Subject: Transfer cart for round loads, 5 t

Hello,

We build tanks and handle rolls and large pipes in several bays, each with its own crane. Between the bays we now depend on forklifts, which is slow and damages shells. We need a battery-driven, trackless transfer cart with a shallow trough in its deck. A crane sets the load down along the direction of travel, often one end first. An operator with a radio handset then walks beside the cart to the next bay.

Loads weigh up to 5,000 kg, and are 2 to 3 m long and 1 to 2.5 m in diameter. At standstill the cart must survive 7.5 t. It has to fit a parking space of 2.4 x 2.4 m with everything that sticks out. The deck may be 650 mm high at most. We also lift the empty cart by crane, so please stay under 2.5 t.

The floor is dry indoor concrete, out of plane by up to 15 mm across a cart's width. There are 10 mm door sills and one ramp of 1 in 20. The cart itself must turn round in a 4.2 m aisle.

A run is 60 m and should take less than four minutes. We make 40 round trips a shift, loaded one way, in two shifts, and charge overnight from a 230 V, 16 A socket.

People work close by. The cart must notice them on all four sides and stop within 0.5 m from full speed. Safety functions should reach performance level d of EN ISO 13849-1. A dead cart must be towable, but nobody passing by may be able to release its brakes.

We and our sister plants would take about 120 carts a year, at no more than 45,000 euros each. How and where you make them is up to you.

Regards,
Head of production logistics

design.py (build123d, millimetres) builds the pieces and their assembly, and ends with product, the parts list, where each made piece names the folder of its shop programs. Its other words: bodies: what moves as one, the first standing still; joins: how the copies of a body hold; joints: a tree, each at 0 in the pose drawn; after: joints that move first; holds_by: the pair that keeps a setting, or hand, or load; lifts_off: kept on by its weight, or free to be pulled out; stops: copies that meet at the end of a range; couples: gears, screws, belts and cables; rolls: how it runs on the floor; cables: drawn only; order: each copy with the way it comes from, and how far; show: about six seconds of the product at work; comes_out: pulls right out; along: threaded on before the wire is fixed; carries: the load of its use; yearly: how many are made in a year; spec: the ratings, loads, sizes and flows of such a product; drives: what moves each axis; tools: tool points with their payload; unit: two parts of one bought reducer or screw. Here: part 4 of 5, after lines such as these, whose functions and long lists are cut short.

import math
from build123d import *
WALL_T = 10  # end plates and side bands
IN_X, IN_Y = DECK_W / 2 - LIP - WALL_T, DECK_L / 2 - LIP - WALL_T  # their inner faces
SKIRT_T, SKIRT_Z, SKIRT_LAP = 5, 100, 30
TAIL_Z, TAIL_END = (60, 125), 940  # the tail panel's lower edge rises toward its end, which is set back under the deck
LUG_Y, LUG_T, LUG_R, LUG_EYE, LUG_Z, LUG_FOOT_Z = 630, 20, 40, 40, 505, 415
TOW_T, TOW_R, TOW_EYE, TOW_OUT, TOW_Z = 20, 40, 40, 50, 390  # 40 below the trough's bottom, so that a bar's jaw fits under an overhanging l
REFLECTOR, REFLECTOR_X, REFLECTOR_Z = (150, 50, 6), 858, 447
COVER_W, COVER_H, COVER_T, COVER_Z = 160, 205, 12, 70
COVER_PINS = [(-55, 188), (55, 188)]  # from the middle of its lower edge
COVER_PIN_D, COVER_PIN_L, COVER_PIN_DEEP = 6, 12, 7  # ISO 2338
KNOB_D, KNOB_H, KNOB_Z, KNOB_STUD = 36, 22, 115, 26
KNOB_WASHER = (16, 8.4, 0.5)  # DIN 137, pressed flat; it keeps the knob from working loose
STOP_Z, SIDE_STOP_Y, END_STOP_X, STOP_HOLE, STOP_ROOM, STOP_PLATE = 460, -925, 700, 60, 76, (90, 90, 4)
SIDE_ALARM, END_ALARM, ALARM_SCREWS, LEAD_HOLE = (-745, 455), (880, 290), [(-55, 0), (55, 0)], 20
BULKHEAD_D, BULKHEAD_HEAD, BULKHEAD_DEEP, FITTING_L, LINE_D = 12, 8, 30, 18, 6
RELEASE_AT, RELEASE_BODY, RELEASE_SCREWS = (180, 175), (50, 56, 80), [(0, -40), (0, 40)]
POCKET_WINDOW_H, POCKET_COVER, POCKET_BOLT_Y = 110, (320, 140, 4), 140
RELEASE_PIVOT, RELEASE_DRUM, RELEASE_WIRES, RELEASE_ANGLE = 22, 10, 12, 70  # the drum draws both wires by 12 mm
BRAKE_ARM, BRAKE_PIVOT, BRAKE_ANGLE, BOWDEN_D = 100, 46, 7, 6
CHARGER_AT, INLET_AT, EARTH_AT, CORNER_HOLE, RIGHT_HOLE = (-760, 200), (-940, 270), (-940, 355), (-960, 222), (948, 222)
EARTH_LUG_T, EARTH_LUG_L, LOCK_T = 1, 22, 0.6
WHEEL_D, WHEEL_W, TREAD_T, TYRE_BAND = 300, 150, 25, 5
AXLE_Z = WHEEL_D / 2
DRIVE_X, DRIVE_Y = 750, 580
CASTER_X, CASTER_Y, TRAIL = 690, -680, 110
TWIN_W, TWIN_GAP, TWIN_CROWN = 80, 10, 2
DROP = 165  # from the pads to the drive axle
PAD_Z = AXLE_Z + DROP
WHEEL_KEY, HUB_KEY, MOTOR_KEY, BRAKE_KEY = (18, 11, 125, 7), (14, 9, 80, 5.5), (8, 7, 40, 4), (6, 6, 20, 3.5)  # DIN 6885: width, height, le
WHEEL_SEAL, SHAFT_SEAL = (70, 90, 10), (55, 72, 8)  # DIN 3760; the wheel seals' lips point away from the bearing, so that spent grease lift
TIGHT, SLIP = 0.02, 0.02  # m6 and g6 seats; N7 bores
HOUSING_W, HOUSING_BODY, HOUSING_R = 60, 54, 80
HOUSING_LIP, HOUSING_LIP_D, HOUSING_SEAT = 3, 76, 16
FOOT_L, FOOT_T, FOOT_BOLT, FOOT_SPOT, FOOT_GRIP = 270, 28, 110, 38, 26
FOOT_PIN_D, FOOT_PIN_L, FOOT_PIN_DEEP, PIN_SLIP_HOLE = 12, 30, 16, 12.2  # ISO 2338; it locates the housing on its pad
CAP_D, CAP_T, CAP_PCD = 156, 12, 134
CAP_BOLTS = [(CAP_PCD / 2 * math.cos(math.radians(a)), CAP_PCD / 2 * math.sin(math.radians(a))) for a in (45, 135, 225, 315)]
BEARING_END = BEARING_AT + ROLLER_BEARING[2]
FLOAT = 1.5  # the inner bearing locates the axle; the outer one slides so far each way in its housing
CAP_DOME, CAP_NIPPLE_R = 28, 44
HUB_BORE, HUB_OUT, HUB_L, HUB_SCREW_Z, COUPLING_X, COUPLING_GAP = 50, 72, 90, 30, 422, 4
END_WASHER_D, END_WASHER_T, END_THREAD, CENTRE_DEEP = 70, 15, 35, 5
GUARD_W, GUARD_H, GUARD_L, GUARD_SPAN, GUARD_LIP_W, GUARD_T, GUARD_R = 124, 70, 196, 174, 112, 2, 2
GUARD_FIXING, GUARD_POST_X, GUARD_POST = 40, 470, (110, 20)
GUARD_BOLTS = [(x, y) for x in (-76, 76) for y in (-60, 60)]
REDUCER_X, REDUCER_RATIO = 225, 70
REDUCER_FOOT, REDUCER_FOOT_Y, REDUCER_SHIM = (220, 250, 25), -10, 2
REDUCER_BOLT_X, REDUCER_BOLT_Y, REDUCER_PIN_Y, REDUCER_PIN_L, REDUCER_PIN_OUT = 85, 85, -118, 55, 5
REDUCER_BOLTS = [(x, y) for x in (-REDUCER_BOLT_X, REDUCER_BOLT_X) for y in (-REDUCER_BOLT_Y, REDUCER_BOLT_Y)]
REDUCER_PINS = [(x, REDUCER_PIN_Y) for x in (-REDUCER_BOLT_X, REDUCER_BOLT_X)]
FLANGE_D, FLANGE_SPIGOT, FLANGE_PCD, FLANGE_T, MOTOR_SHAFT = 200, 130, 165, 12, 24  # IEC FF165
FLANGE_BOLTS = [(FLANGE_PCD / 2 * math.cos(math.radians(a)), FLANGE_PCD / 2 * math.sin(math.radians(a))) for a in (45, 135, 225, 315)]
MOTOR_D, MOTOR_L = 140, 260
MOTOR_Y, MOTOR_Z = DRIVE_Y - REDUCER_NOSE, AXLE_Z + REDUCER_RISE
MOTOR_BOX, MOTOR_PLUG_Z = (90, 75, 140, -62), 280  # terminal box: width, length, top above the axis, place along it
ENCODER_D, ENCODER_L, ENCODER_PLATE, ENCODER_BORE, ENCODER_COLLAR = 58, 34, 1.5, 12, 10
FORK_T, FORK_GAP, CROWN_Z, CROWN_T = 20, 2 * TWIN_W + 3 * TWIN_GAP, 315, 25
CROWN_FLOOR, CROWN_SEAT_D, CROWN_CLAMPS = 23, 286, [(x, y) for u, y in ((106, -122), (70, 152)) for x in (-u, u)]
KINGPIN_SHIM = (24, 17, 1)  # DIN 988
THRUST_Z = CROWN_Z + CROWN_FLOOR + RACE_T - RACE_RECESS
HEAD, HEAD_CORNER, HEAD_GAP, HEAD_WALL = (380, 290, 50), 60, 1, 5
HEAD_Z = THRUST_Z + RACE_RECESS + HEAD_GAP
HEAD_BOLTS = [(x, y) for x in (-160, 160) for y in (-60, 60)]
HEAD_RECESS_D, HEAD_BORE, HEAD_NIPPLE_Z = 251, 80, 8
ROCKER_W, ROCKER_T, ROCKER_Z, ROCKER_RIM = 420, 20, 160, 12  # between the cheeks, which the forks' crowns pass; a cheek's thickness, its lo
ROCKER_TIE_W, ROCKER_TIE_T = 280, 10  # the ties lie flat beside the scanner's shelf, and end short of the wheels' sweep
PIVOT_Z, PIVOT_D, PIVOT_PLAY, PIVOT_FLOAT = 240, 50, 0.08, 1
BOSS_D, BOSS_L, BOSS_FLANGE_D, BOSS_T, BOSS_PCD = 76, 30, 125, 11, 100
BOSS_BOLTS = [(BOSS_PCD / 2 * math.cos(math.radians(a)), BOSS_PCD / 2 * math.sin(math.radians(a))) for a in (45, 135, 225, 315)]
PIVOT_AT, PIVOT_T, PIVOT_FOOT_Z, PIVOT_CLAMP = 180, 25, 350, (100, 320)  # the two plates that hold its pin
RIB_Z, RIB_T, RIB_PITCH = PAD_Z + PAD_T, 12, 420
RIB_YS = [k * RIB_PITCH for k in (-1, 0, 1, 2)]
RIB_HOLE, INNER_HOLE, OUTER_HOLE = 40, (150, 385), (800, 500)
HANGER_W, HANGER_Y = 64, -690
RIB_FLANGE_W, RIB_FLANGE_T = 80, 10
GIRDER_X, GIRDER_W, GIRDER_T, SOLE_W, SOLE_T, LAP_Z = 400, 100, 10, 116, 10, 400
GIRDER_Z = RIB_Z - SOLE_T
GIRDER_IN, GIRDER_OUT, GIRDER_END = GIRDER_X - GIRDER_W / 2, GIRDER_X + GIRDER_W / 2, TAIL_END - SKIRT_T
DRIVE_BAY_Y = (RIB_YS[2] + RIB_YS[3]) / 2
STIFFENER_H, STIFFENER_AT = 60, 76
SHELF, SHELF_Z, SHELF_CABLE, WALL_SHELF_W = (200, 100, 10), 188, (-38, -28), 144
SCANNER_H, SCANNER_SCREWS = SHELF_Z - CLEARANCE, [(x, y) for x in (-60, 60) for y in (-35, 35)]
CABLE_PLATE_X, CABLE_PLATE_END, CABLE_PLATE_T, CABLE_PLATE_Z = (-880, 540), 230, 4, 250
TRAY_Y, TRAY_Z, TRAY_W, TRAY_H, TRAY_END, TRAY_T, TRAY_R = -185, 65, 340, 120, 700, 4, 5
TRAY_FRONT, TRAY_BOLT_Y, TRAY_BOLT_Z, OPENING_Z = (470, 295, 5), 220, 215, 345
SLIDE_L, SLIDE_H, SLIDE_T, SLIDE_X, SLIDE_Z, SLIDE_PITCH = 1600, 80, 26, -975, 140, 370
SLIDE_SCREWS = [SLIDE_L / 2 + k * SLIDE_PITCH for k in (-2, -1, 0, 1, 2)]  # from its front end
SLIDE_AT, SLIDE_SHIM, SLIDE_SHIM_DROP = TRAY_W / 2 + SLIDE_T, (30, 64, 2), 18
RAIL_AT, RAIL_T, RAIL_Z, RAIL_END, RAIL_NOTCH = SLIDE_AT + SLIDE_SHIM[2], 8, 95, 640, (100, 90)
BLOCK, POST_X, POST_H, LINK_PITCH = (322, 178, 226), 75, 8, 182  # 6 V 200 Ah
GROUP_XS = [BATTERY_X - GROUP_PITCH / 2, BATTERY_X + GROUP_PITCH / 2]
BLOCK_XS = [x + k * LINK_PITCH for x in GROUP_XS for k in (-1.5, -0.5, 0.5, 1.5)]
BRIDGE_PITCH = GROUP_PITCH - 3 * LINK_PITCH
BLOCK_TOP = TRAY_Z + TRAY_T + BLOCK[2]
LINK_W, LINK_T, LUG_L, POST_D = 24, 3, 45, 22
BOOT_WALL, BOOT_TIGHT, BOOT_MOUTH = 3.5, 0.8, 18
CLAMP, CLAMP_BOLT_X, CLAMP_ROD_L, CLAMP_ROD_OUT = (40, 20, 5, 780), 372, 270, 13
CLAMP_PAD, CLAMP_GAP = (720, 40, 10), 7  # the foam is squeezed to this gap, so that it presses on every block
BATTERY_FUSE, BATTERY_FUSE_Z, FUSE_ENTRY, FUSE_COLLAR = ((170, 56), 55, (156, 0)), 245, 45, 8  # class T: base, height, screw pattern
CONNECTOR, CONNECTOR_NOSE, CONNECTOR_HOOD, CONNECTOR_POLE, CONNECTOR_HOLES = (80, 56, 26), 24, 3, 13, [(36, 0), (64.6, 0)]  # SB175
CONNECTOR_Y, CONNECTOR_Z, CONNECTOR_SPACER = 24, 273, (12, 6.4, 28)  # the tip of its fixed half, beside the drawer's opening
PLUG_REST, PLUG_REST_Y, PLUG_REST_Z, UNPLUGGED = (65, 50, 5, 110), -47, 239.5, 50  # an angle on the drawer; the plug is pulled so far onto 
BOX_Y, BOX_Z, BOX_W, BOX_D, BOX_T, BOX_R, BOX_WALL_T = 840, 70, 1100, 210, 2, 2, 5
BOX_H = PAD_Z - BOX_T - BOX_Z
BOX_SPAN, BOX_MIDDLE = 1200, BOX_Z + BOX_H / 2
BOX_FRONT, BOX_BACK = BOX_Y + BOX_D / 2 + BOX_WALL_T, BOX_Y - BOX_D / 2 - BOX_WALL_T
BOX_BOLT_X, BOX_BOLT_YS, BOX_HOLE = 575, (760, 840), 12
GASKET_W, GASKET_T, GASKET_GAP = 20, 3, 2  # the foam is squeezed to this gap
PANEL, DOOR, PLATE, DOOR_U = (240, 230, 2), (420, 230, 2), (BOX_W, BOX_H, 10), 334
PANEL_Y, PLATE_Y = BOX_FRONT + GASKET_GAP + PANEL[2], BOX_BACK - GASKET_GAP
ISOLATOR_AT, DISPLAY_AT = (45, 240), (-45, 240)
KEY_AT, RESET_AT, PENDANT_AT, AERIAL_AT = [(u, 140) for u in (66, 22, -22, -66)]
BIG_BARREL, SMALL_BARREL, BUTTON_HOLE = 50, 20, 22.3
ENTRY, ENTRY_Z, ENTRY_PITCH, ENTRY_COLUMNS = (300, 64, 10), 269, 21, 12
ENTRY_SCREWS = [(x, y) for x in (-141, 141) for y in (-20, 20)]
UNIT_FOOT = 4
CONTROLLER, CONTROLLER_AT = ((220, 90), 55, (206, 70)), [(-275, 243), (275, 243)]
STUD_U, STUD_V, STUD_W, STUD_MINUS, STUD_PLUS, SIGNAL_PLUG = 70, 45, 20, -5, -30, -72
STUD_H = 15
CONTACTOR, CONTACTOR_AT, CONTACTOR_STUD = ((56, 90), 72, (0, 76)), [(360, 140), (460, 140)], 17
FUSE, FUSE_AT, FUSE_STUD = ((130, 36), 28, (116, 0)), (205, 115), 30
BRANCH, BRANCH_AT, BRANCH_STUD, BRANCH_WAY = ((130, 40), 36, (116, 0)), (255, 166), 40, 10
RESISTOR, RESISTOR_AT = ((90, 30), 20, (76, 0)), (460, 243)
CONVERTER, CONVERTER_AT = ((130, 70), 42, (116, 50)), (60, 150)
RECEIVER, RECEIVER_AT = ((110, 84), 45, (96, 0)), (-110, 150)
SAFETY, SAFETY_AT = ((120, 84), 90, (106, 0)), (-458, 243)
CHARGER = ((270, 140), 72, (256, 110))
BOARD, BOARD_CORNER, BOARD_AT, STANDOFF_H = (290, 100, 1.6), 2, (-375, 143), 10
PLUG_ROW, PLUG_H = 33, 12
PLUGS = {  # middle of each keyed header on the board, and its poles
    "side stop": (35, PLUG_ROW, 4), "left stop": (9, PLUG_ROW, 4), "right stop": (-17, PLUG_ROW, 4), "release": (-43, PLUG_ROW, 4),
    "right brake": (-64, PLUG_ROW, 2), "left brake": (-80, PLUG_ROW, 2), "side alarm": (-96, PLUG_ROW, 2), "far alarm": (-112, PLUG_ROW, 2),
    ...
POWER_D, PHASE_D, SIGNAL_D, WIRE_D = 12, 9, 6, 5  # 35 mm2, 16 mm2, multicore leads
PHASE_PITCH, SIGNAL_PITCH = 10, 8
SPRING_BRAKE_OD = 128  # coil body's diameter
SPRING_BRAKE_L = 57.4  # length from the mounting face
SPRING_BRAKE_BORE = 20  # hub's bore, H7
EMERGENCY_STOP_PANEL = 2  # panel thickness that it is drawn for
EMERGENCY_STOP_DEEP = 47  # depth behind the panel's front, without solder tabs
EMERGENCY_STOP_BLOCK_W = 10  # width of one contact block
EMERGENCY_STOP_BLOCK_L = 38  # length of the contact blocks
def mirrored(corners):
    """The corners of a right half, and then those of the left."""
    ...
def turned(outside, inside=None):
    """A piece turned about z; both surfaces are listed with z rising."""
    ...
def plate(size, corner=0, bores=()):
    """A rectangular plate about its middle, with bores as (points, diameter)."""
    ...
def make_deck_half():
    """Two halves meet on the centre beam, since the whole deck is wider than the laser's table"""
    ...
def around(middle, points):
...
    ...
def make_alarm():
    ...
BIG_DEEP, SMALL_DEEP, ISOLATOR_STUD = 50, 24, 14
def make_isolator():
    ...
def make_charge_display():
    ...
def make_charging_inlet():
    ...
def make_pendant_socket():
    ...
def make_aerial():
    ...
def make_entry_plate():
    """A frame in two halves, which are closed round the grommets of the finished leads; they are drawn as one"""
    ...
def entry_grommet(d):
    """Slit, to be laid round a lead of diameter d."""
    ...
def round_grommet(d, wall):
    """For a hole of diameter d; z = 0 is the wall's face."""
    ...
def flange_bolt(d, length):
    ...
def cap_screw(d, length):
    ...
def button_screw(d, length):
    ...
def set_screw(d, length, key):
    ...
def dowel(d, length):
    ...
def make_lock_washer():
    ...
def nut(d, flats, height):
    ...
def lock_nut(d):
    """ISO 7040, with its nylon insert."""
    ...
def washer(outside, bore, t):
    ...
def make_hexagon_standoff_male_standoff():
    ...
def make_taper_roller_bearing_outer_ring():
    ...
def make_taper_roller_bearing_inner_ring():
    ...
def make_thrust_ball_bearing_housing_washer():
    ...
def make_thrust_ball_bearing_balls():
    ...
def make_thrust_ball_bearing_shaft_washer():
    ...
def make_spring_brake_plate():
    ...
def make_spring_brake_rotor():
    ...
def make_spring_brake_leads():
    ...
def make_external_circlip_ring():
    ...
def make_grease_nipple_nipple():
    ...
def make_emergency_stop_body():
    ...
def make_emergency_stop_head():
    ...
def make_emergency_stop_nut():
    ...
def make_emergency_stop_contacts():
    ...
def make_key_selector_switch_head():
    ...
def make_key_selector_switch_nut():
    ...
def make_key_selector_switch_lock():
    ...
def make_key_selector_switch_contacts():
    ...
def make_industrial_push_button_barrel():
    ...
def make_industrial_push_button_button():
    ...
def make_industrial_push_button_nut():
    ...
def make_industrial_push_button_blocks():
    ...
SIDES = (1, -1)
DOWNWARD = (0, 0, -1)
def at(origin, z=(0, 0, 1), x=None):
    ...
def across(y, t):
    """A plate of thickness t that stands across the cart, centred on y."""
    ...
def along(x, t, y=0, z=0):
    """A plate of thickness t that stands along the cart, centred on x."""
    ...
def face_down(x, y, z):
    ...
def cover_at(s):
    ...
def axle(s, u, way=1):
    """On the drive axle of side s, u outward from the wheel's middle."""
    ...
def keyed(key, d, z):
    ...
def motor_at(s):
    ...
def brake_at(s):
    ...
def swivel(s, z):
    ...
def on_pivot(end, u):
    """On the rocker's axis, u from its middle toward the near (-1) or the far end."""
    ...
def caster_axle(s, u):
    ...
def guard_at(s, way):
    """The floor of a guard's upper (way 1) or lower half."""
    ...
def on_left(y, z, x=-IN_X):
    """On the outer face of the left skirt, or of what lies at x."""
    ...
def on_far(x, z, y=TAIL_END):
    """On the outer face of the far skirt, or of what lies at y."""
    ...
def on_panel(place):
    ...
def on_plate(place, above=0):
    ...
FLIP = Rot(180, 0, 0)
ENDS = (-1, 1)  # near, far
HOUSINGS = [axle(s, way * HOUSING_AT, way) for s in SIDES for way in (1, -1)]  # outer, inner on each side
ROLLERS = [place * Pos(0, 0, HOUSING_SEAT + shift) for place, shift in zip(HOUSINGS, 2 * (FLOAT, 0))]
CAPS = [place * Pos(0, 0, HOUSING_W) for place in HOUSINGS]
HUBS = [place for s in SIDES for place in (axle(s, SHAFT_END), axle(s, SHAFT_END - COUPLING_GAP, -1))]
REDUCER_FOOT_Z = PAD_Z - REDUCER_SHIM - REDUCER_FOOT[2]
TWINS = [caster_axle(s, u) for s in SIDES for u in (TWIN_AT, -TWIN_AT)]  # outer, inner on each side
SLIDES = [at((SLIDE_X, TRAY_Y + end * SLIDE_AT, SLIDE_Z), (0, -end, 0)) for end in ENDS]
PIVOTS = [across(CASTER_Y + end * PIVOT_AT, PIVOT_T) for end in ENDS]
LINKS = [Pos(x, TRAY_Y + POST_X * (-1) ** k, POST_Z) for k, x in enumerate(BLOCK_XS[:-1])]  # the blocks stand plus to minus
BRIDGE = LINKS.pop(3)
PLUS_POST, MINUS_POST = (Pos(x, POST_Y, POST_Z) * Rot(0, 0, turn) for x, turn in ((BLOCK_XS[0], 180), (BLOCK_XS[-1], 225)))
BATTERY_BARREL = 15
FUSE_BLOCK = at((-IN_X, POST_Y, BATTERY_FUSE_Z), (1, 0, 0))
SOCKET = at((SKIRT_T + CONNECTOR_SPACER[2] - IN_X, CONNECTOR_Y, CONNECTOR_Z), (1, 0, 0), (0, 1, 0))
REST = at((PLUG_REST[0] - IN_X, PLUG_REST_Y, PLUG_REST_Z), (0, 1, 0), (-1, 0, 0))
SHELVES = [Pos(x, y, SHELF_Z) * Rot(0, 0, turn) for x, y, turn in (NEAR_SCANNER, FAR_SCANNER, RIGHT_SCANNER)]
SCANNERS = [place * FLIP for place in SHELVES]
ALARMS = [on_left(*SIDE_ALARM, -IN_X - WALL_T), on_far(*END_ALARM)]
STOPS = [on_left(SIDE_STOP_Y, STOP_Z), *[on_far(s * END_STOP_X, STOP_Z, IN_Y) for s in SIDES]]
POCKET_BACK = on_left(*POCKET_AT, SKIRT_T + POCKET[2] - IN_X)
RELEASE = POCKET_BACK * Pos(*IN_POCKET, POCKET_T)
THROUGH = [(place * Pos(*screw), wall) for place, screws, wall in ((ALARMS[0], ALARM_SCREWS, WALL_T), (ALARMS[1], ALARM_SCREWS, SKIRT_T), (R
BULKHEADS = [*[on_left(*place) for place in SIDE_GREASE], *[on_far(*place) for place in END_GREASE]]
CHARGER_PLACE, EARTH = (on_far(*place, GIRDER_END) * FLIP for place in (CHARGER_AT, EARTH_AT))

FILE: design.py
ENTRY_Y = PLATE_Y - PLATE[2] - ENTRY[2]
ENTRY_ROWS = {  # the lead in each grommet, from left to right
    ENTRY_Z + ENTRY_PITCH / 2: ("far scanner", "left U", "left V", "left W", "minus", "plus", "side stop", "side alarm", "near scanner", "right W", "right V", "right U"),
    ENTRY_Z - ENTRY_PITCH / 2: ("left stop", "charger plus", "charger minus", "charger", "release", "left brake", "left encoder", "right encoder", "right brake", "right scanner", "far alarm", "right stop"),
}
ENTRIES = {name: ((k + (1 - ENTRY_COLUMNS) / 2) * ENTRY_PITCH, z) for z, names in ENTRY_ROWS.items() for k, name in enumerate(names)}
PHASES = [f"{side} {phase}" for side in ("right", "left") for phase in "UVW"]
SIGNALS = [name for name in ENTRIES if name not in (*PHASES, "plus", "minus")]
RIB_GROMMETS = [*[(INNER_HOLE[0], y, INNER_HOLE[1]) for y in RIB_YS[:2]], *[(-OUTER_HOLE[0], y, OUTER_HOLE[1]) for y in (HANGER_Y, *RIB_YS[:2])]]

if __name__ == "__main__":
    def each(piece, places):
        return [place * piece for place in places]

    assembly = Compound(children=[
        *each(make_girder_sole(), [Pos(s * GIRDER_X, SOLE_Y, GIRDER_Z) for s in SIDES]),  # Girder sole
        *each(make_inner_web(), [along(s * WEB_XS[0], GIRDER_T) for s in SIDES]),  # Inner web
        *each(make_outer_web(), [along(s * WEB_XS[1], GIRDER_T) for s in SIDES]),  # Outer web
        *each(make_rib(), [across(y, RIB_T) for y in RIB_YS]),  # Rib
        *each(make_rib_flange(), [Pos(0, y, RIB_Z - RIB_FLANGE_T) for y in RIB_YS[:2]]),  # Rib flange
        *each(make_pivot_plate(), PIVOTS),  # Pivot plate
        across(HANGER_Y, RIB_T) * Pos(-OUTER_HOLE[0], OUTER_HOLE[1]) * make_lead_hanger(),  # Lead hanger-1
        *each(make_centre_beam(), [at((0, y + RIB_PITCH / 2, BEAM_Z), (0, 1, 0)) for y in RIB_YS[:-1]]),  # Centre beam
        at((0, NEAR_BAY / 2 - IN_Y, BEAM_Z), (0, 1, 0)) * make_near_beam(),  # Near beam-1
        at((0, IN_Y - END_BAY / 2, BEAM_Z), (0, 1, 0)) * make_end_beam(),  # End beam-1
        face_down(0, DRIVE_BAY_Y, RIB_Z) * make_drive_pad(),  # Drive pad-1
        *each(make_guard_post(), [along(s * GUARD_POST_X, GUARD_POST[1], DRIVE_Y, PAD_Z - GUARD_POST_H / 2) for s in SIDES]),  # Guard post
        *each(make_stiffener(), [along(s * DRIVE_X + u, RIB_T, DRIVE_BAY_Y, RIB_Z + STIFFENER_H / 2) for s in SIDES for u in (-STIFFENER_AT, STIFFENER_AT)]),  # Stiffener
        *each(make_tray_rail(), [across(TRAY_Y + end * (RAIL_AT + RAIL_T / 2), RAIL_T) for end in ENDS]),  # Tray rail
        *each(make_corner_shelf(), [SHELVES[2] * Pos(0, 0, SHELF[2]) * Rot(0, 180, 0), SHELVES[1]]),  # Corner shelf
        Pos(0, 0, CABLE_PLATE_Z) * make_cable_plate(),  # Cable plate-1
        across(-IN_Y - WALL_T / 2, WALL_T) * make_near_plate(),  # Near plate-1
        across(IN_Y + WALL_T / 2, WALL_T) * make_far_plate(),  # Far plate-1
        along(IN_X + WALL_T / 2, WALL_T) * make_side_band(),  # Side band-1
        along(-IN_X - WALL_T / 2, WALL_T) * make_left_band(),  # Left band-1
        *each(make_stop_plate(), [place * Pos(0, 0, -STOP_PLATE[2]) for place in STOPS]),  # Stop plate
        *each(make_lug(), [at((s * (IN_X + WALL_T), end * LUG_Y + s * LUG_T / 2, 0), (0, -s, 0), (s, 0, 0)) for s in SIDES for end in ENDS]),  # Lifting lug
        *each(make_deck_half(), [Rot(0, 0, 0), Rot(0, 0, 180)]),  # Deck half
        Pos(0, -IN_Y - WALL_T - TOW_OUT, TOW_Z) * make_tow_eye(),  # Tow eye-1
        along(IN_X - SKIRT_T / 2, SKIRT_T) * make_right_skirt(),  # Right skirt-1
        along(SKIRT_T / 2 - IN_X, SKIRT_T) * make_left_skirt(),  # Left skirt-1
        *each(make_skirt_tail(), [along(s * (IN_X + SKIRT_T / 2), SKIRT_T) for s in SIDES]),  # Skirt tail
        across(SKIRT_T / 2 - IN_Y, SKIRT_T) * make_near_skirt(),  # Near skirt-1
        across(TAIL_END - SKIRT_T / 2, SKIRT_T) * make_far_skirt(),  # Far skirt-1
        *each(nut(8, 14, 6.5), [place * Pos(0, 0, -SKIRT_T) * FLIP for place in (*[cover_at(s) * Pos(0, KNOB_Z - COVER_Z) for s in SIDES], *[on_left(*bolt) for bolt in TRAY_BOLTS + around(POCKET_AT, POCKET_BOLTS)])]),  # Weld nut
        POCKET_BACK * make_release_pocket(),  # Release pocket-1
        on_left(*POCKET_AT) * make_release_cover(),  # Release cover-1
        *each(flange_bolt(8, 20), [on_left(*bolt, -IN_X - POCKET_COVER[2]) for bolt in around(POCKET_AT, POCKET_BOLTS)]),  # Cover bolt
        *each(make_inspection_cover(), [cover_at(s) for s in SIDES]),  # Inspection cover
        *each(dowel(COVER_PIN_D, COVER_PIN_L), [cover_at(s) * Pos(x, y, COVER_PIN_DEEP - COVER_PIN_L) for s in SIDES for x, y in COVER_PINS]),  # Cover pin
        *each(washer(*KNOB_WASHER), KNOBS := [cover_at(s) * Pos(0, KNOB_Z - COVER_Z, COVER_T) for s in SIDES]),  # Knob washer
        *each(make_cover_knob(), [place * Pos(0, 0, KNOB_WASHER[2]) for place in KNOBS]),  # Cover knob
        *each(make_reflector(), [at((s * REFLECTOR_X, end * (IN_Y + WALL_T), REFLECTOR_Z), (0, end, 0)) for end in ENDS for s in SIDES]),  # Reflector

        *each(make_drive_shaft(), [axle(s, 0) for s in SIDES]),  # Drive shaft
        *each(make_drive_core(), [axle(s, 0) for s in SIDES]),  # Drive core
        *each(tyre_band(WHEEL_W), [axle(s, 0) for s in SIDES]),  # Tread band
        *each(make_tread(), [axle(s, 0) for s in SIDES]),  # Tread
        *each(parallel_key(*WHEEL_KEY), [axle(s, 0) * keyed(*SHAFT_KEYS[0]) for s in SIDES]),  # Wheel key
        *each(make_seal_sleeve(), [axle(s, HUB_FACE) for s in SIDES]),  # Seal sleeve
        *each(make_bearing_housing(), HOUSINGS),  # Bearing housing
        *each(dowel(FOOT_PIN_D, FOOT_PIN_L), [place * at((DROP - FOOT_PIN_DEEP, 0, HOUSING_BODY / 2), (1, 0, 0)) for place in HOUSINGS]),  # Foot pin
        *each(shaft_seal(*WHEEL_SEAL), [place * Pos(0, 0, HOUSING_LIP + WHEEL_SEAL[2]) * FLIP for place in HOUSINGS]),  # Wheel seal
        *each(make_roller_bearing_outer(), ROLLERS),  # Roller bearing outer ring
        *each(make_roller_bearing_inner(), ROLLERS),  # Roller bearing inner ring
        *each(make_external_circlip_ring(), [axle(s, -BEARING_END, -1) for s in SIDES]),  # Circlip
        *each(make_blind_cap(), CAPS[::2]),  # Blind cap
        *each(make_open_cap(), CAPS[1::2]),  # Open cap
        *each(shaft_seal(*SHAFT_SEAL), [place * Pos(0, 0, CAP_T - 2) * FLIP for place in CAPS[1::2]]),  # Shaft seal
        *each(cap_screw(8, 25), [place * Pos(x, y, CAP_T) for place in CAPS for x, y in CAP_BOLTS]),  # Cap screw
        *each(make_line_fitting(), [*[place * Pos(*OPEN_CAP_NIPPLE, CAP_T) for place in CAPS[1::2]], *[swivel(s, HEAD_Z + HEAD_NIPPLE_Z) * at((0, HEAD[1] / 2, 0), (0, 1, 0)) for s in SIDES]]),  # Line fitting
        *each(make_grease_bulkhead(), BULKHEADS),  # Grease bulkhead
        *each(nut(BULKHEAD_D, 17, 5), [place * Pos(0, 0, -SKIRT_T) * FLIP for place in BULKHEADS]),  # Bulkhead nut
        *each(make_grease_nipple_nipple(), [*[place * Pos(0, 0, CAP_DOME) for place in CAPS[::2]], *[place * Pos(0, 0, BULKHEAD_HEAD) for place in BULKHEADS]]),  # Grease nipple
        *each(make_end_washer(), WASHERS := [*[axle(s, BEARING_END + FLOAT) for s in SIDES], *[swivel(s, THRUST_Z + KINGPIN_TOP + KINGPIN_SHIM[2]) for s in SIDES], *[caster_axle(s, 0) * turn * Pos(0, 0, FORK_OUT) for turn in (Rot(0, 0, 0), FLIP) for s in SIDES], *[swivel(s, CROWN_Z) * FLIP for s in SIDES], *[on_pivot(end, PIN_END) for end in ENDS]]),  # End washer
        *each(flange_bolt(16, 45), [place * Pos(0, 0, END_WASHER_T) for place in WASHERS]),  # End bolt
        *each(flange_bolt(16, 50), [at((s * (DRIVE_X + u), DRIVE_Y + y, PAD_Z - FOOT_GRIP), DOWNWARD) for s in SIDES for u, y in HOUSING_BOLTS]),  # Foot bolt
        *each(make_coupling_hub(), HUBS),  # Coupling hub
        *each(set_screw(8, 10, 4), [place * Rot(0, -90, 0) * Pos(HUB_SCREW_Z, 0, (HUB_BORE + TIGHT) / 2 + 10) for place in HUBS]),  # Hub screw
        *each(parallel_key(*HUB_KEY), [place * keyed(HUB_KEY, HUB_BORE, HUB_L / 2) for place in HUBS]),  # Hub key
        *each(make_coupling_sleeve(), [axle(s, COUPLING_X - DRIVE_X) for s in SIDES]),  # Coupling sleeve
        *each(make_guard_half(), [guard_at(s, way) for s in SIDES for way in (1, -1)]),  # Guard half
        *each(button_screw(8, 12), [guard_at(s, 1) * Pos(x, y, GUARD_T) for s in SIDES for x, y in GUARD_HOLES]),  # Sole screw
        *each(flange_bolt(8, 12), [guard_at(s, -1) * Pos(x, y, GUARD_H - GUARD_T) * FLIP for s in SIDES for x, y in GUARD_BOLTS]),  # Guard bolt
        *each(nut(8, 14, 6.5), [guard_at(s, -1) * Pos(x, y, GUARD_H + GUARD_T) for s in SIDES for x, y in GUARD_BOLTS]),  # Guard nut
        *each(make_reducer_shim(), [Pos(s * REDUCER_X, DRIVE_Y + REDUCER_FOOT_Y, PAD_Z - REDUCER_SHIM / 2) * Rot(0, turn, 0) * Pos(REDUCER_BOLT_X, 0, -REDUCER_SHIM / 2) for s in SIDES for turn in (0, 180)]),  # Reducer shim
        *each(make_pull_dowel(), [Pos(s * REDUCER_X + x, DRIVE_Y + y, REDUCER_FOOT_Z - REDUCER_PIN_OUT) for s in SIDES for x, y in REDUCER_PINS]),  # Reducer pin
        *each(cap_screw(16, 50), [at((s * REDUCER_X + x, DRIVE_Y + y, REDUCER_FOOT_Z), DOWNWARD) for s in SIDES for x, y in REDUCER_BOLTS]),  # Reducer screw
        *each(make_reducer_case(), [Pos(s * REDUCER_X, DRIVE_Y, AXLE_Z) for s in SIDES]),  # Reducer case
        *each(make_reducer_output(), [axle(s, REDUCER_X - DRIVE_X) for s in SIDES]),  # Reducer output
        *each(make_reducer_input(), [motor_at(s) for s in SIDES]),  # Reducer input
        *each(make_reducer_cap(), [axle(s, REDUCER_X - REDUCER_BOSS - DRIVE_X) for s in SIDES]),  # Reducer cap
        *each(make_motor_stator(), [motor_at(s) for s in SIDES]),  # Motor stator
        *each(make_motor_rotor(), [motor_at(s) for s in SIDES]),  # Motor rotor
        *each(parallel_key(*MOTOR_KEY), [motor_at(s) * Rot(0, 0, -90) * keyed(MOTOR_KEY, MOTOR_SHAFT, MOTOR_KEY_Z) for s in SIDES]),  # Motor key
        *each(cap_screw(10, 25), [motor_at(s) * Pos(x, y, -FLANGE_T) * FLIP for s in SIDES for x, y in FLANGE_BOLTS]),  # Motor screw
        *each(parallel_key(*BRAKE_KEY), [motor_at(s) * Rot(0, 0, -90) * keyed(BRAKE_KEY, SPRING_BRAKE_BORE, BRAKE_KEY_Z) for s in SIDES]),  # Brake key
        *each(make_brake_body(), [brake_at(s) for s in SIDES]),  # Brake body
        *each(make_spring_brake_plate(), [brake_at(s) for s in SIDES]),  # Brake plate
        *each(make_spring_brake_rotor(), [brake_at(s) for s in SIDES]),  # Brake disc
        *each(make_spring_brake_leads(), [brake_at(s) for s in SIDES]),  # Brake leads
        *each(make_brake_lever(), [brake_at(s) for s in SIDES]),  # Brake lever
        *each(make_encoder_body(), [brake_at(s) * Pos(0, 0, SPRING_BRAKE_L) for s in SIDES]),  # Encoder body
        *each(make_encoder_hub(), [brake_at(s) * Pos(0, 0, SPRING_BRAKE_L) for s in SIDES]),  # Encoder hub
        *each(set_screw(4, 6, 2), [brake_at(s) * Rot(0, -90, 0) * Pos(SPRING_BRAKE_L + ENCODER_SCREW_Z, 0, ENCODER_BORE / 2 + 6) for s in SIDES]),  # Encoder screw
        *each(cap_screw(6, 70), [brake_at(s) * Pos(x, y, SPRING_BRAKE_L + ENCODER_PLATE) for s in SIDES for x, y in BRAKE_SCREWS]),  # Brake screw
        RELEASE * make_release_housing(),  # Release housing-1
        RELEASE * Pos(0, 0, RELEASE_PIVOT) * make_release_handle(),  # Release handle-1

        *each(make_rocker_cheek(), [across(CASTER_Y + end * (ROCKER_W + ROCKER_T) / 2, ROCKER_T) for end in ENDS]),  # Rocker cheek
        *each(make_caster_pad(), [face_down(s * CASTER_X, CASTER_Y, CASTER_PAD_Z) for s in SIDES]),  # Caster pad
        *each(make_rocker_tie(), [Pos(s * (SHELF[0] + ROCKER_TIE_W) / 2, CASTER_Y, SHELF_Z) * Rot(0, 0, 90) for s in SIDES]),  # Rocker tie
        SHELVES[0] * make_sensor_shelf(),  # Sensor shelf-1

        *each(make_rocker_boss(), [on_pivot(end, BOSS_AT) for end in ENDS]),  # Rocker boss
        *each(cap_screw(10, 25), [on_pivot(end, BOSS_AT + BOSS_T) * Pos(*bolt) for end in ENDS for bolt in BOSS_BOLTS]),  # Boss screw
        *each(make_rocker_bush(), [on_pivot(end, BOSS_AT + BOSS_T) for end in ENDS]),  # Rocker bush
        on_pivot(1, 0) * make_rocker_pin(),  # Rocker pin-1
        *each(make_pivot_cap(), [place * Pos(0, PIVOT_Z) for place in PIVOTS]),  # Pivot cap
        *each(cap_screw(12, 70), [place * Pos(0, PIVOT_Z) * Location(point, (90, 0, 0)) for place in PIVOTS for point in CAP_HOLES]),  # Pivot screw
        *each(make_fork_crown(), [swivel(s, CROWN_Z) for s in SIDES]),  # Fork crown
        *each(make_fork_leg(), [along(s * CASTER_X + u * (FORK_GAP + FORK_T) / 2, FORK_T, CASTER_Y + TRAIL, AXLE_Z) for s in SIDES for u in (1, -1)]),  # Fork leg
        *each(make_race_plate(), [swivel(s, CROWN_Z + CROWN_FLOOR) for s in SIDES]),  # Race plate
        *each(make_kingpin(), [swivel(s, THRUST_Z) for s in SIDES]),  # Kingpin
        *each(washer(*KINGPIN_SHIM), [swivel(s, THRUST_Z + KINGPIN_TOP) for s in SIDES]),  # Kingpin shim
        *each(make_thrust_ball_bearing_housing_washer(), THRUSTS := [swivel(s, THRUST_Z) for s in SIDES]),  # Thrust housing washer
        *each(make_thrust_ball_bearing_balls(), THRUSTS),  # Thrust balls
        *each(make_thrust_ball_bearing_shaft_washer(), THRUSTS),  # Thrust shaft washer
        *each(make_swivel_head(), [swivel(s, HEAD_Z) for s in SIDES]),  # Swivel head
        *each(make_taper_roller_bearing_outer_ring(), [swivel(s, THRUST_Z + TAPER_AT) for s in SIDES]),  # Taper bearing cup
        *each(make_taper_roller_bearing_inner_ring(), [swivel(s, THRUST_Z + TAPER_AT) for s in SIDES]),  # Taper bearing cone
        *each(make_swivel_cap(), [swivel(s, HEAD_Z + HEAD[2]) for s in SIDES]),  # Swivel cap
        *each(flange_bolt(16, 80), [swivel(s, HEAD_Z) * Pos(x, y) * FLIP for s in SIDES for x, y in HEAD_BOLTS]),  # Head bolt
        *each(make_caster_core(), TWINS),  # Caster core
        *each(tyre_band(TWIN_W), TWINS),  # Caster band
        *each(make_caster_tread(), TWINS),  # Caster tread
        *each(make_ball_bearing_outer(), BALLS := [place * Pos(0, 0, u) for place in TWINS for u in (CASTER_SEAT, -TWIN_W / 2)]),  # Ball bearing outer ring
        *each(make_ball_bearing_inner(), BALLS),  # Ball bearing inner ring
        *each(make_middle_spacer(), [place * Pos(0, 0, -CASTER_SEAT) for place in TWINS]),  # Middle spacer
        *each(make_side_spacer(), [caster_axle(s, k * (TWIN_W + TWIN_GAP) - TWIN_GAP / 2) for s in SIDES for k in (1, 0, -1)]),  # Side spacer
        *each(make_caster_axle(), [caster_axle(s, 0) for s in SIDES]),  # Caster axle

        *each(slide_rail(FIXED_RAIL, (0, FIXED_BACK), groove=FIRST_STOP), SLIDES),  # Slide fixed rail
        *each(slide_rail(MIDDLE_RAIL, peg=FIRST_STOP, groove=SECOND_STOP), SLIDES),  # Slide middle rail
        *each(slide_rail(DRAWER_RAIL, (SLIDE_T - DRAWER_THREAD, SLIDE_T), peg=SECOND_STOP), SLIDES),  # Slide drawer rail
        *each(make_slide_shim(), [across(TRAY_Y + end * (u + SLIDE_SHIM[2] / 2), SLIDE_SHIM[2]) * Pos(*hole) for u in (SLIDE_AT, RAIL_AT + RAIL_T) for end in ENDS for hole in RAIL_HOLES]),  # Slide shim
        *each(button_screw(8, 20), [place * Pos(x, 0, -RAIL_T - 2 * SLIDE_SHIM[2]) * FLIP for place in SLIDES for x in SLIDE_SCREWS]),  # Rail screw
        *each(button_screw(8, 12), [place * Pos(x, 0, SLIDE_T + TRAY_T) for place in SLIDES for x in SLIDE_SCREWS]),  # Slide screw
        Pos(0, TRAY_Y, TRAY_Z) * make_battery_tray(),  # Battery tray-1
        along(-IN_X - TRAY_FRONT[2] / 2, TRAY_FRONT[2]) * make_tray_front(),  # Tray front-1
        REST * make_plug_rest(),  # Plug rest-1
        REST * PLUG_STOP * cap_screw(5, 8),  # Plug stop-1
        *each(make_battery_block(), [Pos(x, TRAY_Y, TRAY_Z + TRAY_T) * Rot(0, 0, 90) for x in BLOCK_XS]),  # Battery block
        *each(plate(CLAMP_PAD), [Pos(x, TRAY_Y, BLOCK_TOP + CLAMP_GAP - CLAMP_PAD[2]) for x in GROUP_XS]),  # Clamp pad
        *each(make_clamp_bar(), [at((x, TRAY_Y, BLOCK_TOP + CLAMP_GAP), (1, 0, 0), (0, 1, 0)) for x in GROUP_XS]),  # Clamp bar
        *each(turned([(10, -CLAMP_ROD_L, 0.6), (10, 0, 0.6)]), [at((x, TRAY_Y, TRAY_Z - CLAMP_ROD_OUT), DOWNWARD) for x, _ in CLAMP_BOLTS]),  # Clamp rod
        *each(lock_nut(10), [Pos(x, TRAY_Y) * end for end in (Pos(0, 0, TRAY_Z) * FLIP, Pos(0, 0, BLOCK_TOP + CLAMP_GAP + CLAMP[2])) for x, _ in CLAMP_BOLTS]),  # Clamp nut
        *each(make_battery_link(), LINKS),  # Battery link
        BRIDGE * make_bridge_link(),  # Bridge link-1
        FUSE_BLOCK * make_battery_fuse(),  # Battery fuse-1
        *each(cap_screw(5, 10), [FUSE_BLOCK * Pos(x, y, UNIT_FOOT) for x, y in unit_screws(BATTERY_FUSE)]),  # Fuse screw
        *each(cable_lug(8, LINK_T, BATTERY_BARREL, LUG_L), [place * Rot(0, 0, -90) for place in (PLUS_POST, MINUS_POST)]),  # Battery lug
        *each(flange_bolt(8, 16), [Pos(x, TRAY_Y + y, POST_Z + LINK_T) for x in BLOCK_XS for y in (-POST_X, POST_X)]),  # Post bolt
        *each(boot(LINK_PITCH, LINK_W, 12), LINKS),  # Link cover
        BRIDGE * boot(BRIDGE_PITCH, LINK_W, 12),  # Bridge cover-1
        *each(boot(POST_D / 2, POST_D, 16, BOOT_MOUTH), [PLUS_POST, MINUS_POST]),  # Terminal boot
        SOCKET * make_battery_connector(),  # Battery socket-1
        SOCKET * Pos(CONNECTOR_NOSE, 0, CONNECTOR[2]) * Rot(0, 180, 0) * make_battery_plug(),  # Battery plug-1
        *each(washer(*CONNECTOR_SPACER), SPACERS := [SOCKET * Pos(x, y, -CONNECTOR_SPACER[2]) for x, y in CONNECTOR_HOLES]),  # Socket spacer
        *each(cap_screw(6, 70), [place * Pos(0, 0, -SKIRT_T) * FLIP for place in SPACERS]),  # Socket screw
        *each(lock_nut(6), [SOCKET * Pos(x, y, CONNECTOR[2]) for x, y in CONNECTOR_HOLES]),  # Socket nut
        *each(flange_bolt(8, 20), [on_left(*bolt, -IN_X - TRAY_FRONT[2]) for bolt in TRAY_BOLTS]),  # Tray bolt

        Pos(0, BOX_Y, BOX_Z) * Rot(0, 0, 90) * make_box_tub(),  # Box tub-1
        on_far(0, 0, BOX_FRONT - BOX_WALL_T) * make_box_front(),  # Box front-1
        on_far(0, 0, BOX_BACK) * make_box_back(),  # Box back-1
        Pos(0, BOX_Y, BOX_Z + BOX_H) * Rot(0, 0, 90) * make_box_lid(),  # Box lid-1
        *each(flange_bolt(10, 20), [at((s * BOX_BOLT_X, y, BOX_Z + BOX_H - BOX_T), DOWNWARD) for s in SIDES for y in BOX_BOLT_YS]),  # Box bolt
        on_plate((0, 0), -PLATE[2]) * make_mounting_plate(),  # Mounting plate-1
        on_plate((0, BOX_MIDDLE)) * gasket(PLATE, PLATE_SCREWS),  # Plate gasket-1
        *each(cap_screw(5, 20), [on_plate(place, -PLATE[2]) * FLIP for place in BACK_THREADS]),  # Plate screw
        *each(make_motor_controller(), [on_plate(place) * Rot(0, 0, turn) for place, turn in zip(CONTROLLER_AT, (0, 180))]),  # Motor controller
        *each(make_contactor(), [on_plate(place) for place in CONTACTOR_AT]),  # Main contactor
        on_plate(FUSE_AT) * make_fuse_holder(),  # Main fuse-1
        on_plate(BRANCH_AT) * make_branch_fuses(),  # Branch fuses-1
        on_plate(RESISTOR_AT) * make_precharge_resistor(),  # Precharge resistor-1
        on_plate(CONVERTER_AT) * make_converter(),  # Converter-1
        on_plate(RECEIVER_AT) * make_receiver(),  # Radio receiver-1
        on_plate(SAFETY_AT) * make_safety_controller(),  # Safety controller-1
        *each(cap_screw(5, 12), [on_plate(place, UNIT_FOOT) for place in UNIT_SCREWS]),  # Unit screw
        *each(make_hexagon_standoff_male_standoff(), [on_plate(place) for place in STANDOFFS]),  # Standoff
        on_plate(BOARD_AT, STANDOFF_H) * make_relay_board(),  # Relay board-1
        *each(cap_screw(3, 6), [on_plate(place, STANDOFF_H + BOARD[2]) for place in STANDOFFS]),  # Board screw
        on_far(0, ENTRY_Z, ENTRY_Y) * make_entry_plate(),  # Entry plate-1
        *each(entry_grommet(POWER_D), [on_far(*ENTRIES[name], ENTRY_Y) for name in ("plus", "minus")]),  # Power grommet
        *each(entry_grommet(PHASE_D), [on_far(*ENTRIES[name], ENTRY_Y) for name in PHASES]),  # Phase grommet
        *each(entry_grommet(SIGNAL_D), [on_far(*ENTRIES[name], ENTRY_Y) for name in SIGNALS]),  # Signal grommet
        *each(cap_screw(5, 16), [on_far(x, ENTRY_Z + z, ENTRY_Y) * FLIP for x, z in ENTRY_SCREWS]),  # Entry screw
        on_far(0, 0, PANEL_Y - PANEL[2]) * make_control_panel(),  # Control panel-1
        on_far(0, BOX_MIDDLE, PANEL_Y - PANEL[2] - GASKET_T) * gasket(PANEL, PANEL_SCREWS),  # Panel gasket-1
        *each(make_box_door(), DOORS := [on_far(-u, BOX_MIDDLE, PANEL_Y - DOOR[2]) for u in DOOR_US]),  # Box door
        *each(gasket(DOOR, DOOR_SCREWS), [place * Pos(0, 0, -GASKET_T) for place in DOORS]),  # Door gasket
        *each(button_screw(5, 12), [on_panel(place) for place in FRONT_THREADS]),  # Panel screw
        on_panel(ISOLATOR_AT) * make_isolator(),  # Isolator-1
        on_panel(DISPLAY_AT) * make_charge_display(),  # Charge display-1
        on_far(*INLET_AT) * make_charging_inlet(),  # Charging inlet-1
        *each(nut(BIG_BARREL, 60, 6), [*[on_panel(place) * Pos(0, 0, -PANEL[2]) * FLIP for place in (ISOLATOR_AT, DISPLAY_AT)], on_far(*INLET_AT, GIRDER_END) * FLIP]),  # Large panel nut
        on_panel(PENDANT_AT) * make_pendant_socket(),  # Pendant socket-1
        on_panel(AERIAL_AT) * make_aerial(),  # Aerial-1
        *each(nut(SMALL_BARREL, 24, 3), [on_panel(place) * Pos(0, 0, -PANEL[2]) * FLIP for place in (PENDANT_AT, AERIAL_AT)]),  # Small panel nut
        on_panel(KEY_AT) * make_key_selector_switch_head(),  # Key switch head-1
        on_panel(KEY_AT) * make_key_selector_switch_lock(),  # Key switch lock-1
        on_panel(KEY_AT) * make_key_selector_switch_nut(),  # Key switch nut-1
        on_panel(KEY_AT) * make_key_selector_switch_contacts(),  # Key switch contacts-1
        on_panel(RESET_AT) * make_industrial_push_button_barrel(),  # Reset barrel-1
        on_panel(RESET_AT) * make_industrial_push_button_button(),  # Reset button-1
        on_panel(RESET_AT) * make_industrial_push_button_nut(),  # Reset nut-1
        on_panel(RESET_AT) * make_industrial_push_button_blocks(),  # Reset contacts-1

        CHARGER_PLACE * make_charger(),  # Charger-1
        *each(cap_screw(5, 10), [CHARGER_PLACE * Pos(x, y, UNIT_FOOT) for x, y in unit_screws(CHARGER)]),  # Charger screw
        on_far(*EARTH_AT) * cap_screw(5, 16),  # Earth bolt-1
        EARTH * cable_lug(5, EARTH_LUG_T, 6, EARTH_LUG_L),  # Earth lug-1
        EARTH * Pos(0, 0, EARTH_LUG_T) * make_lock_washer(),  # Lock washer-1
        EARTH * Pos(0, 0, EARTH_LUG_T + LOCK_T) * nut(5, 8, 4.7),  # Earth nut-1
        *each(make_emergency_stop_body(), STOPS),  # Stop button body
        *each(make_emergency_stop_head(), STOPS),  # Stop button head
        *each(make_emergency_stop_nut(), [place * Pos(0, 0, EMERGENCY_STOP_PANEL - STOP_PLATE[2]) for place in STOPS]),  # Stop button nut
        *each(make_emergency_stop_contacts(), STOPS),  # Stop button contacts
        *each(round_grommet(RIB_HOLE, RIB_T), [at((x, y + RIB_T / 2, z), (0, 1, 0)) for x, y, z in RIB_GROMMETS]),  # Grommet
        PIVOTS[1] * Pos(*INNER_HOLE, PIVOT_T) * round_grommet(RIB_HOLE, PIVOT_T),  # Pivot grommet-1
        *each(round_grommet(LEAD_HOLE, SKIRT_T), [on_far(*hole) for hole in (RIGHT_HOLE, CORNER_HOLE)]),  # Corner grommet
        *each(make_scanner(), SCANNERS),  # Obstacle scanner
        *each(cap_screw(6, 16), [place * Pos(x, y, EAR) for place in SCANNERS for x, y in SCANNER_SCREWS]),  # Sensor screw
        *each(make_alarm(), ALARMS),  # Alarm
        *each(cap_screw(6, 25), [place * Pos(0, 0, EAR) for place, _ in THROUGH]),  # Through screw
        *each(lock_nut(6), [place * Pos(0, 0, -wall) * FLIP for place, wall in THROUGH]),  # Through nut
    ])


# ================================================================ wiring
def cable(d, colour, *corners, on="frame", bend=3.2):
    """Straight runs from corner to corner, with bends whose radius is so many diameters."""
    points = [Vector(*corner) for corner in corners]
    ways = [(b - a).normalized() for a, b in zip(points, points[1:])]
    through = [(points[0], ways[0])]
    for corner, before, after in zip(points[1:], ways, ways[1:]):
        run = bend * d * math.tan(math.radians(before.get_angle(after)) / 2)
        if run > 0.01:
            through += [(corner - before * run, before), (corner + after * run, after)]
    through.append((points[-1], ways[-1]))
    return {"d": d, "finish": f"{colour} plastic", "through": [[on, [round(v, 2) for v in point], [round(v, 4) for v in way]] for point, way in through]}


def partly_on(body, where, line):
    """A lead or line that crosses a joint: where(x, y, z) holds, it is clipped to that body."""
    for step in line["through"]:
        if where(*step[1]):
            step[0] = body
    return line


def point_on(place, x, y, z):
    return tuple((place * Pos(x, y, z)).position)


def in_box(place, high):
    return -place[0], PLATE_Y + high, place[1]


def terminal(sizes, place, u=0, z=0):
    return in_box((place[0] + u, place[1] + z), sizes[1] + STUD_H)


def controller(k, stud, z=0):
    return terminal(CONTROLLER, CONTROLLER_AT[k], SIDES[k] * stud, z)


def plug(name):
    return in_box(*around(BOARD_AT, [PLUGS[name][:2]]), STANDOFF_H + BOARD[2] + PLUG_H)


def behind(place, deep, u=0, z=0):
    return point_on(on_panel(place), u, z, -deep)


def raised(point, high):
    return point[0], PLATE_Y + high, point[2]


def arch(d, colour, a, b, high, *over):
    """From terminal to terminal in the box, so high above the mounting plate, and over the places named."""
    return cable(d, colour, a, raised(a, high), *[in_box(place, high) for place in over], raised(b, high), b)


def lead(name, d, colour, start, high, turn, *corners, over=()):
    """From a terminal in the box through the lead's own grommet, straight on to y = turn, and round the corners."""
    x, z = ENTRIES[name]
    return cable(d, colour, start, raised(start, high), *[in_box(place, high) for place in over], (x, PLATE_Y + high, z), (x, turn, z), *corners)


def from_board(name, colour, turn, *corners):
    """The further the header, the higher its lead lies in the loom."""
    return lead(name, SIGNAL_D, colour, plug(name), LOOM_LOW + LOOM_PITCH * list(PLUGS).index(name), turn, *corners, over=[LOOM])


def from_safety(name, u, high, turn, *corners):
    """A scanner's own lead, from its port on the safety controller and along the top of the box."""
    return lead(name, SIGNAL_D, "grey", terminal(SAFETY, SAFETY_AT, u), high, turn, *corners, over=SCANNER_LANE)


def aside(name, layer, end):
    """Along the box's back, each lead in its own layer, and up its side to y = end."""
    (x, z), s = ENTRIES[name], math.copysign(1, ENTRIES[name][0])
    z -= layer * SIGNAL_PITCH
    return ASIDE_Y, (x + s * 50, ASIDE_Y, z), (s * ASIDE_X, ASIDE_Y, z), (s * ASIDE_X, end, z)


def to_motor(s, end):
    return end[0], (s * REDUCER_X, end[0], LOWER_Z), (s * REDUCER_X, *end)


def to_band(turn, x, end):
    """Over the cable plate, up, and through the left ribs' grommets to y = end."""
    x -= OUTER_HOLE[0]
    return turn, (x, turn, UPPER_Z), (x, turn, OUTER_HOLE[1]), (x, end, OUTER_HOLE[1])


def stop_terminal(k, out=0):
    return point_on(STOPS[k], EMERGENCY_STOP_BLOCK_W / 2, 5 - EMERGENCY_STOP_BLOCK_L / 2, -EMERGENCY_STOP_DEEP - out)


def to_end_stop(k):
    x, y, _ = stop_terminal(k, 48)
    return (x, STOP_TURN, STOP_LEAD_Z), (x, y, STOP_LEAD_Z), stop_terminal(k, 48), stop_terminal(k)


def charger_socket(side, z, out=0):
    return point_on(CHARGER_PLACE, side * CHARGER_PLUG, z, CHARGER[1] + STUD_H + out)


def to_charger(name, layer, z):
    return *aside(name, layer, CHARGER_TURN), charger_socket(-1, z, CHARGER_OUT), charger_socket(-1, z)


def pole(k, along):
    """On the axis of the plus (1) or minus (-1) contact, so far from the socket's tip toward its lead."""
    return point_on(SOCKET, along, k * CONNECTOR_POLE, CONNECTOR[2] / 2)


def slack_loop(k, y, z):
    """A drawer lead rises at y from the bottom of its loop, and runs on to the plug."""
    turn = pole(k, y - CONNECTOR_Y)
    return (turn[0], y, z), turn, pole(k, PLUG_END)


def fuse_entry(way, out=0):
    """The upper (1) or lower collar of the battery fuse."""
    return point_on(FUSE_BLOCK, way * FUSE_ENTRY, 0, BATTERY_FUSE[1] + FUSE_COLLAR + out)


def bowden(k, *corners):
    """Its wire runs from the handle's drum to the brake's lever; its sheath is anchored in the housing and in the brake's ear."""
    s = SIDES[k]
    drum = [point_on(RELEASE, -RELEASE_DRUM, s * RELEASE_WIRES, z) for z in (RELEASE_PIVOT, -RELEASE_BODY[2] - 60)]
    lever = [point_on(brake_at(s), BRAKE_ARM, 0, z) for z in (MOTOR_Y - MOTOR_L - BOWDEN_Y, BRAKE_PIVOT - 6)]
    pull = cable(BOWDEN_D, "black", *drum, *corners, *lever, bend=8)
    pull["through"][0][0], pull["through"][-1][0] = "release handle", ("right brake lever", "left brake lever")[k]
    return pull


UPPER_Z, LOWER_Z = ENTRY_ROWS
LOOM, LOOM_LOW, LOOM_PITCH, JUMPER_Z, SCANNER_LANE = (-110, 200), 58, 6, 215, [(-380, 290), (-170, 290)]
ASIDE_X, ASIDE_Y, STOP_TURN, STOP_LEAD_Z, ALARM_TURN, CHARGER_TURN, CORNER_TURN = 572, ENTRY_Y - 21, 820, 282, 870, 785, 750
CHARGER_OUT = GIRDER_END - CHARGER[1] - STUD_H - CHARGER_TURN
MINUS_TURN, PLUS_TURN, STOP_LANE, ALARM_LANE, RELEASE_TURN, BOWDEN_Y, FLANK_TURN = 200, 182, 165, 152, 245, 215, 785
FUSE_IN, FUSE_OUT = (terminal(FUSE, FUSE_AT, u) for u in (-FUSE_STUD, FUSE_STUD))
BRANCH_IN, TO_CHARGER, TO_CONVERTER = (terminal(BRANCH, BRANCH_AT, u, z) for u, z in ((BRANCH_STUD, 0), (-BRANCH_STUD, BRANCH_WAY), (-BRANCH_STUD, -BRANCH_WAY)))
FIRST_IN, FIRST_OUT, SECOND_IN, SECOND_OUT = (terminal(CONTACTOR, place, 0, z) for place in CONTACTOR_AT for z in (-CONTACTOR_STUD, CONTACTOR_STUD))
ISOLATOR_IN, ISOLATOR_OUT = (behind(ISOLATOR_AT, BIG_DEEP + STUD_H, u) for u in (-ISOLATOR_STUD, ISOLATOR_STUD))
SOCKET_END = CONNECTOR[0]
GLAND_Y = MOTOR_Y + MOTOR_BOX[3] - MOTOR_BOX[1] / 2 - 6
PHASE_TURN = GLAND_Y - 34
BRAKE_LEAD = (MOTOR_Y - MOTOR_L - 35, MOTOR_Z + SPRING_BRAKE_OD / 2 + 14.8)
ENCODER_LEAD = (MOTOR_Y + ENCODER_Z - ENCODER_L / 2 - 2, MOTOR_Z + ENCODER_D / 2 + ENCODER_PLUG)

NEAR_LEAD, FAR_LEAD, RIGHT_LEAD = (point_on(place, *SHELF_CABLE, 0) for place in SHELVES)
RELEASE_LEAD = [point_on(RELEASE, RELEASE_DRUM, 0, -RELEASE_BODY[2] - out) for out in (60, 0)]
RETURN_Y, RETURN_Z = POST_Y - 65, BLOCK_TOP + POWER_D / 2 + 1  # the minus lead lies on the blocks' lids
PLUS_LOOP, MINUS_LOOP, LOOP_X = (-165, 120), (-140, 90), -960  # y and z of the loops that let the plug move

drawer = [
    cable(POWER_D, "red", *[point_on(PLUS_POST, LUG_L + out, 0, BATTERY_BARREL / 2) for out in (0, 30)], fuse_entry(1, 30), fuse_entry(1), on="drawer"),
    *[partly_on("battery plug", lambda x, y, z: y > PLUG_REST_Y, line) for line in (
        cable(POWER_D, "red", fuse_entry(-1), fuse_entry(-1, 42), (*fuse_entry(-1, 42)[:2], PLUS_LOOP[1]), *slack_loop(1, *PLUS_LOOP), on="drawer"),
        cable(POWER_D, "black", *[point_on(MINUS_POST, LUG_L + out, 0, BATTERY_BARREL / 2) for out in (0, 30)], (BLOCK_XS[-2], RETURN_Y, RETURN_Z), (LOOP_X, RETURN_Y, RETURN_Z),
              (LOOP_X, RETURN_Y, MINUS_LOOP[1]), *slack_loop(-1, *MINUS_LOOP), on="drawer"))],
]
power = [
    cable(POWER_D, "red", ISOLATOR_IN, raised(ISOLATOR_IN, 143), (ENTRIES["plus"][0], PLATE_Y + 104, UPPER_Z), (ENTRIES["plus"][0], PLUS_TURN, UPPER_Z), pole(1, PLUS_TURN - CONNECTOR_Y), pole(1, SOCKET_END)),
    lead("minus", POWER_D, "black", controller(1, STUD_MINUS), 140, MINUS_TURN, (-OUTER_HOLE[0], MINUS_TURN, UPPER_Z), pole(-1, MINUS_TURN - CONNECTOR_Y), pole(-1, SOCKET_END)),
    arch(POWER_D, "red", FUSE_OUT, BRANCH_IN, 92),
    arch(POWER_D, "red", ISOLATOR_OUT, FUSE_IN, 110), arch(POWER_D, "red", FUSE_OUT, FIRST_IN, 128), arch(POWER_D, "red", FIRST_OUT, SECOND_IN, 128), arch(POWER_D, "red", SECOND_OUT, controller(1, STUD_PLUS), 128),
    *[arch(POWER_D, colour, controller(1, stud), controller(0, stud), high, *mirrored([(150, JUMPER_Z)])) for colour, stud, high in (("red", STUD_PLUS, 155), ("black", STUD_MINUS, 141))],
    *[lead(name, PHASE_D, "orange", controller(k, stud), 112 + layer * PHASE_PITCH, GLAND_Y + 100, (ENTRIES[name][0], PHASE_TURN, z), (s * REDUCER_X, PHASE_TURN, z), (s * REDUCER_X, GLAND_Y, z))
      for k, s in enumerate(SIDES) for name, stud, layer in zip(PHASES[3 * k:], (STUD_U, STUD_V, STUD_W), (-1, 0, 1)) for z in [MOTOR_PLUG_Z + layer * PHASE_PITCH]],
]
field = [
    *[from_board(f"{side} brake", "black", *to_motor(s, BRAKE_LEAD)) for side, s in zip(("right", "left"), SIDES)],
    *[lead(f"{side} encoder", SIGNAL_D, "green", controller(k, SIGNAL_PLUG, 25), 168 - 8 * k, *to_motor(SIDES[k], ENCODER_LEAD), over=[(-SIDES[k] * 150, 262)]) for k, side in enumerate(("right", "left"))],
    partly_on("rocker", lambda x, y, z: z < PIVOT_Z, from_safety("near scanner", 0, 141, CABLE_PLATE_END, (INNER_HOLE[0], 90, INNER_HOLE[1]), (INNER_HOLE[0], CASTER_Y + 80, INNER_HOLE[1]), (*NEAR_LEAD[:2], GIRDER_Z), NEAR_LEAD)),
    from_safety("far scanner", -25, 148, *aside("far scanner", 0, CORNER_TURN), (CORNER_HOLE[0], CORNER_TURN, CORNER_HOLE[1]), (CORNER_HOLE[0], FAR_LEAD[1], CORNER_HOLE[1]), (*FAR_LEAD[:2], CORNER_HOLE[1]), FAR_LEAD),
    from_safety("right scanner", 25, 134, *aside("right scanner", 2, FLANK_TURN), (RIGHT_LEAD[0], FLANK_TURN, RIGHT_HOLE[1]), (*RIGHT_LEAD[:2], RIGHT_HOLE[1]), RIGHT_LEAD),
    from_board("side stop", "yellow", *to_band(STOP_LANE, 6, stop_terminal(0)[1]), stop_terminal(0, 48), stop_terminal(0)),
    *[from_board(f"{side} stop", "yellow", *aside(f"{side} stop", 0, STOP_TURN), *to_end_stop(k)) for k, side in ((1, "right"), (2, "left"))],
    from_board("side alarm", "grey", *to_band(ALARM_LANE, -6, SIDE_ALARM[0]), *[point_on(ALARMS[0], 0, 0, z) for z in (-60, 0)]),
    from_board("far alarm", "grey", *aside("far alarm", 1, ALARM_TURN), *[point_on(ALARMS[1], 0, 0, z) for z in (ALARM_TURN - TAIL_END, 0)]),
    from_board("release", "yellow", RELEASE_TURN, (-GIRDER_X, RELEASE_TURN, LOWER_Z), (-GIRDER_X - 100, RELEASE_TURN, RELEASE_AT[1]), *RELEASE_LEAD),
    from_board("charger", "grey", *to_charger("charger", 3, 24)),
    lead("charger plus", SIGNAL_D, "red", TO_CHARGER, 76, *to_charger("charger plus", 1, -24), over=[(150, 195)]),
    lead("charger minus", SIGNAL_D, "black", controller(1, STUD_MINUS), 92, *to_charger("charger minus", 2, 0), over=[(225, 205), (150, 225)]),
]
mains = [
    cable(8, "black", *[point_on(on_far(*INLET_AT), 0, -8, z) for z in (-BIG_DEEP, CHARGER_TURN - TAIL_END)], charger_socket(1, 0, CHARGER_OUT), charger_socket(1, 0)),
    cable(4, "#9acd32", *[point_on(on_far(*INLET_AT), 0, 12, z) for z in (-BIG_DEEP, -BIG_DEEP - 20)], *[point_on(EARTH, 0, EARTH_LUG_L + y, z) for y, z in ((18, BIG_DEEP + 15), (18, 3), (0, 3))]),
]
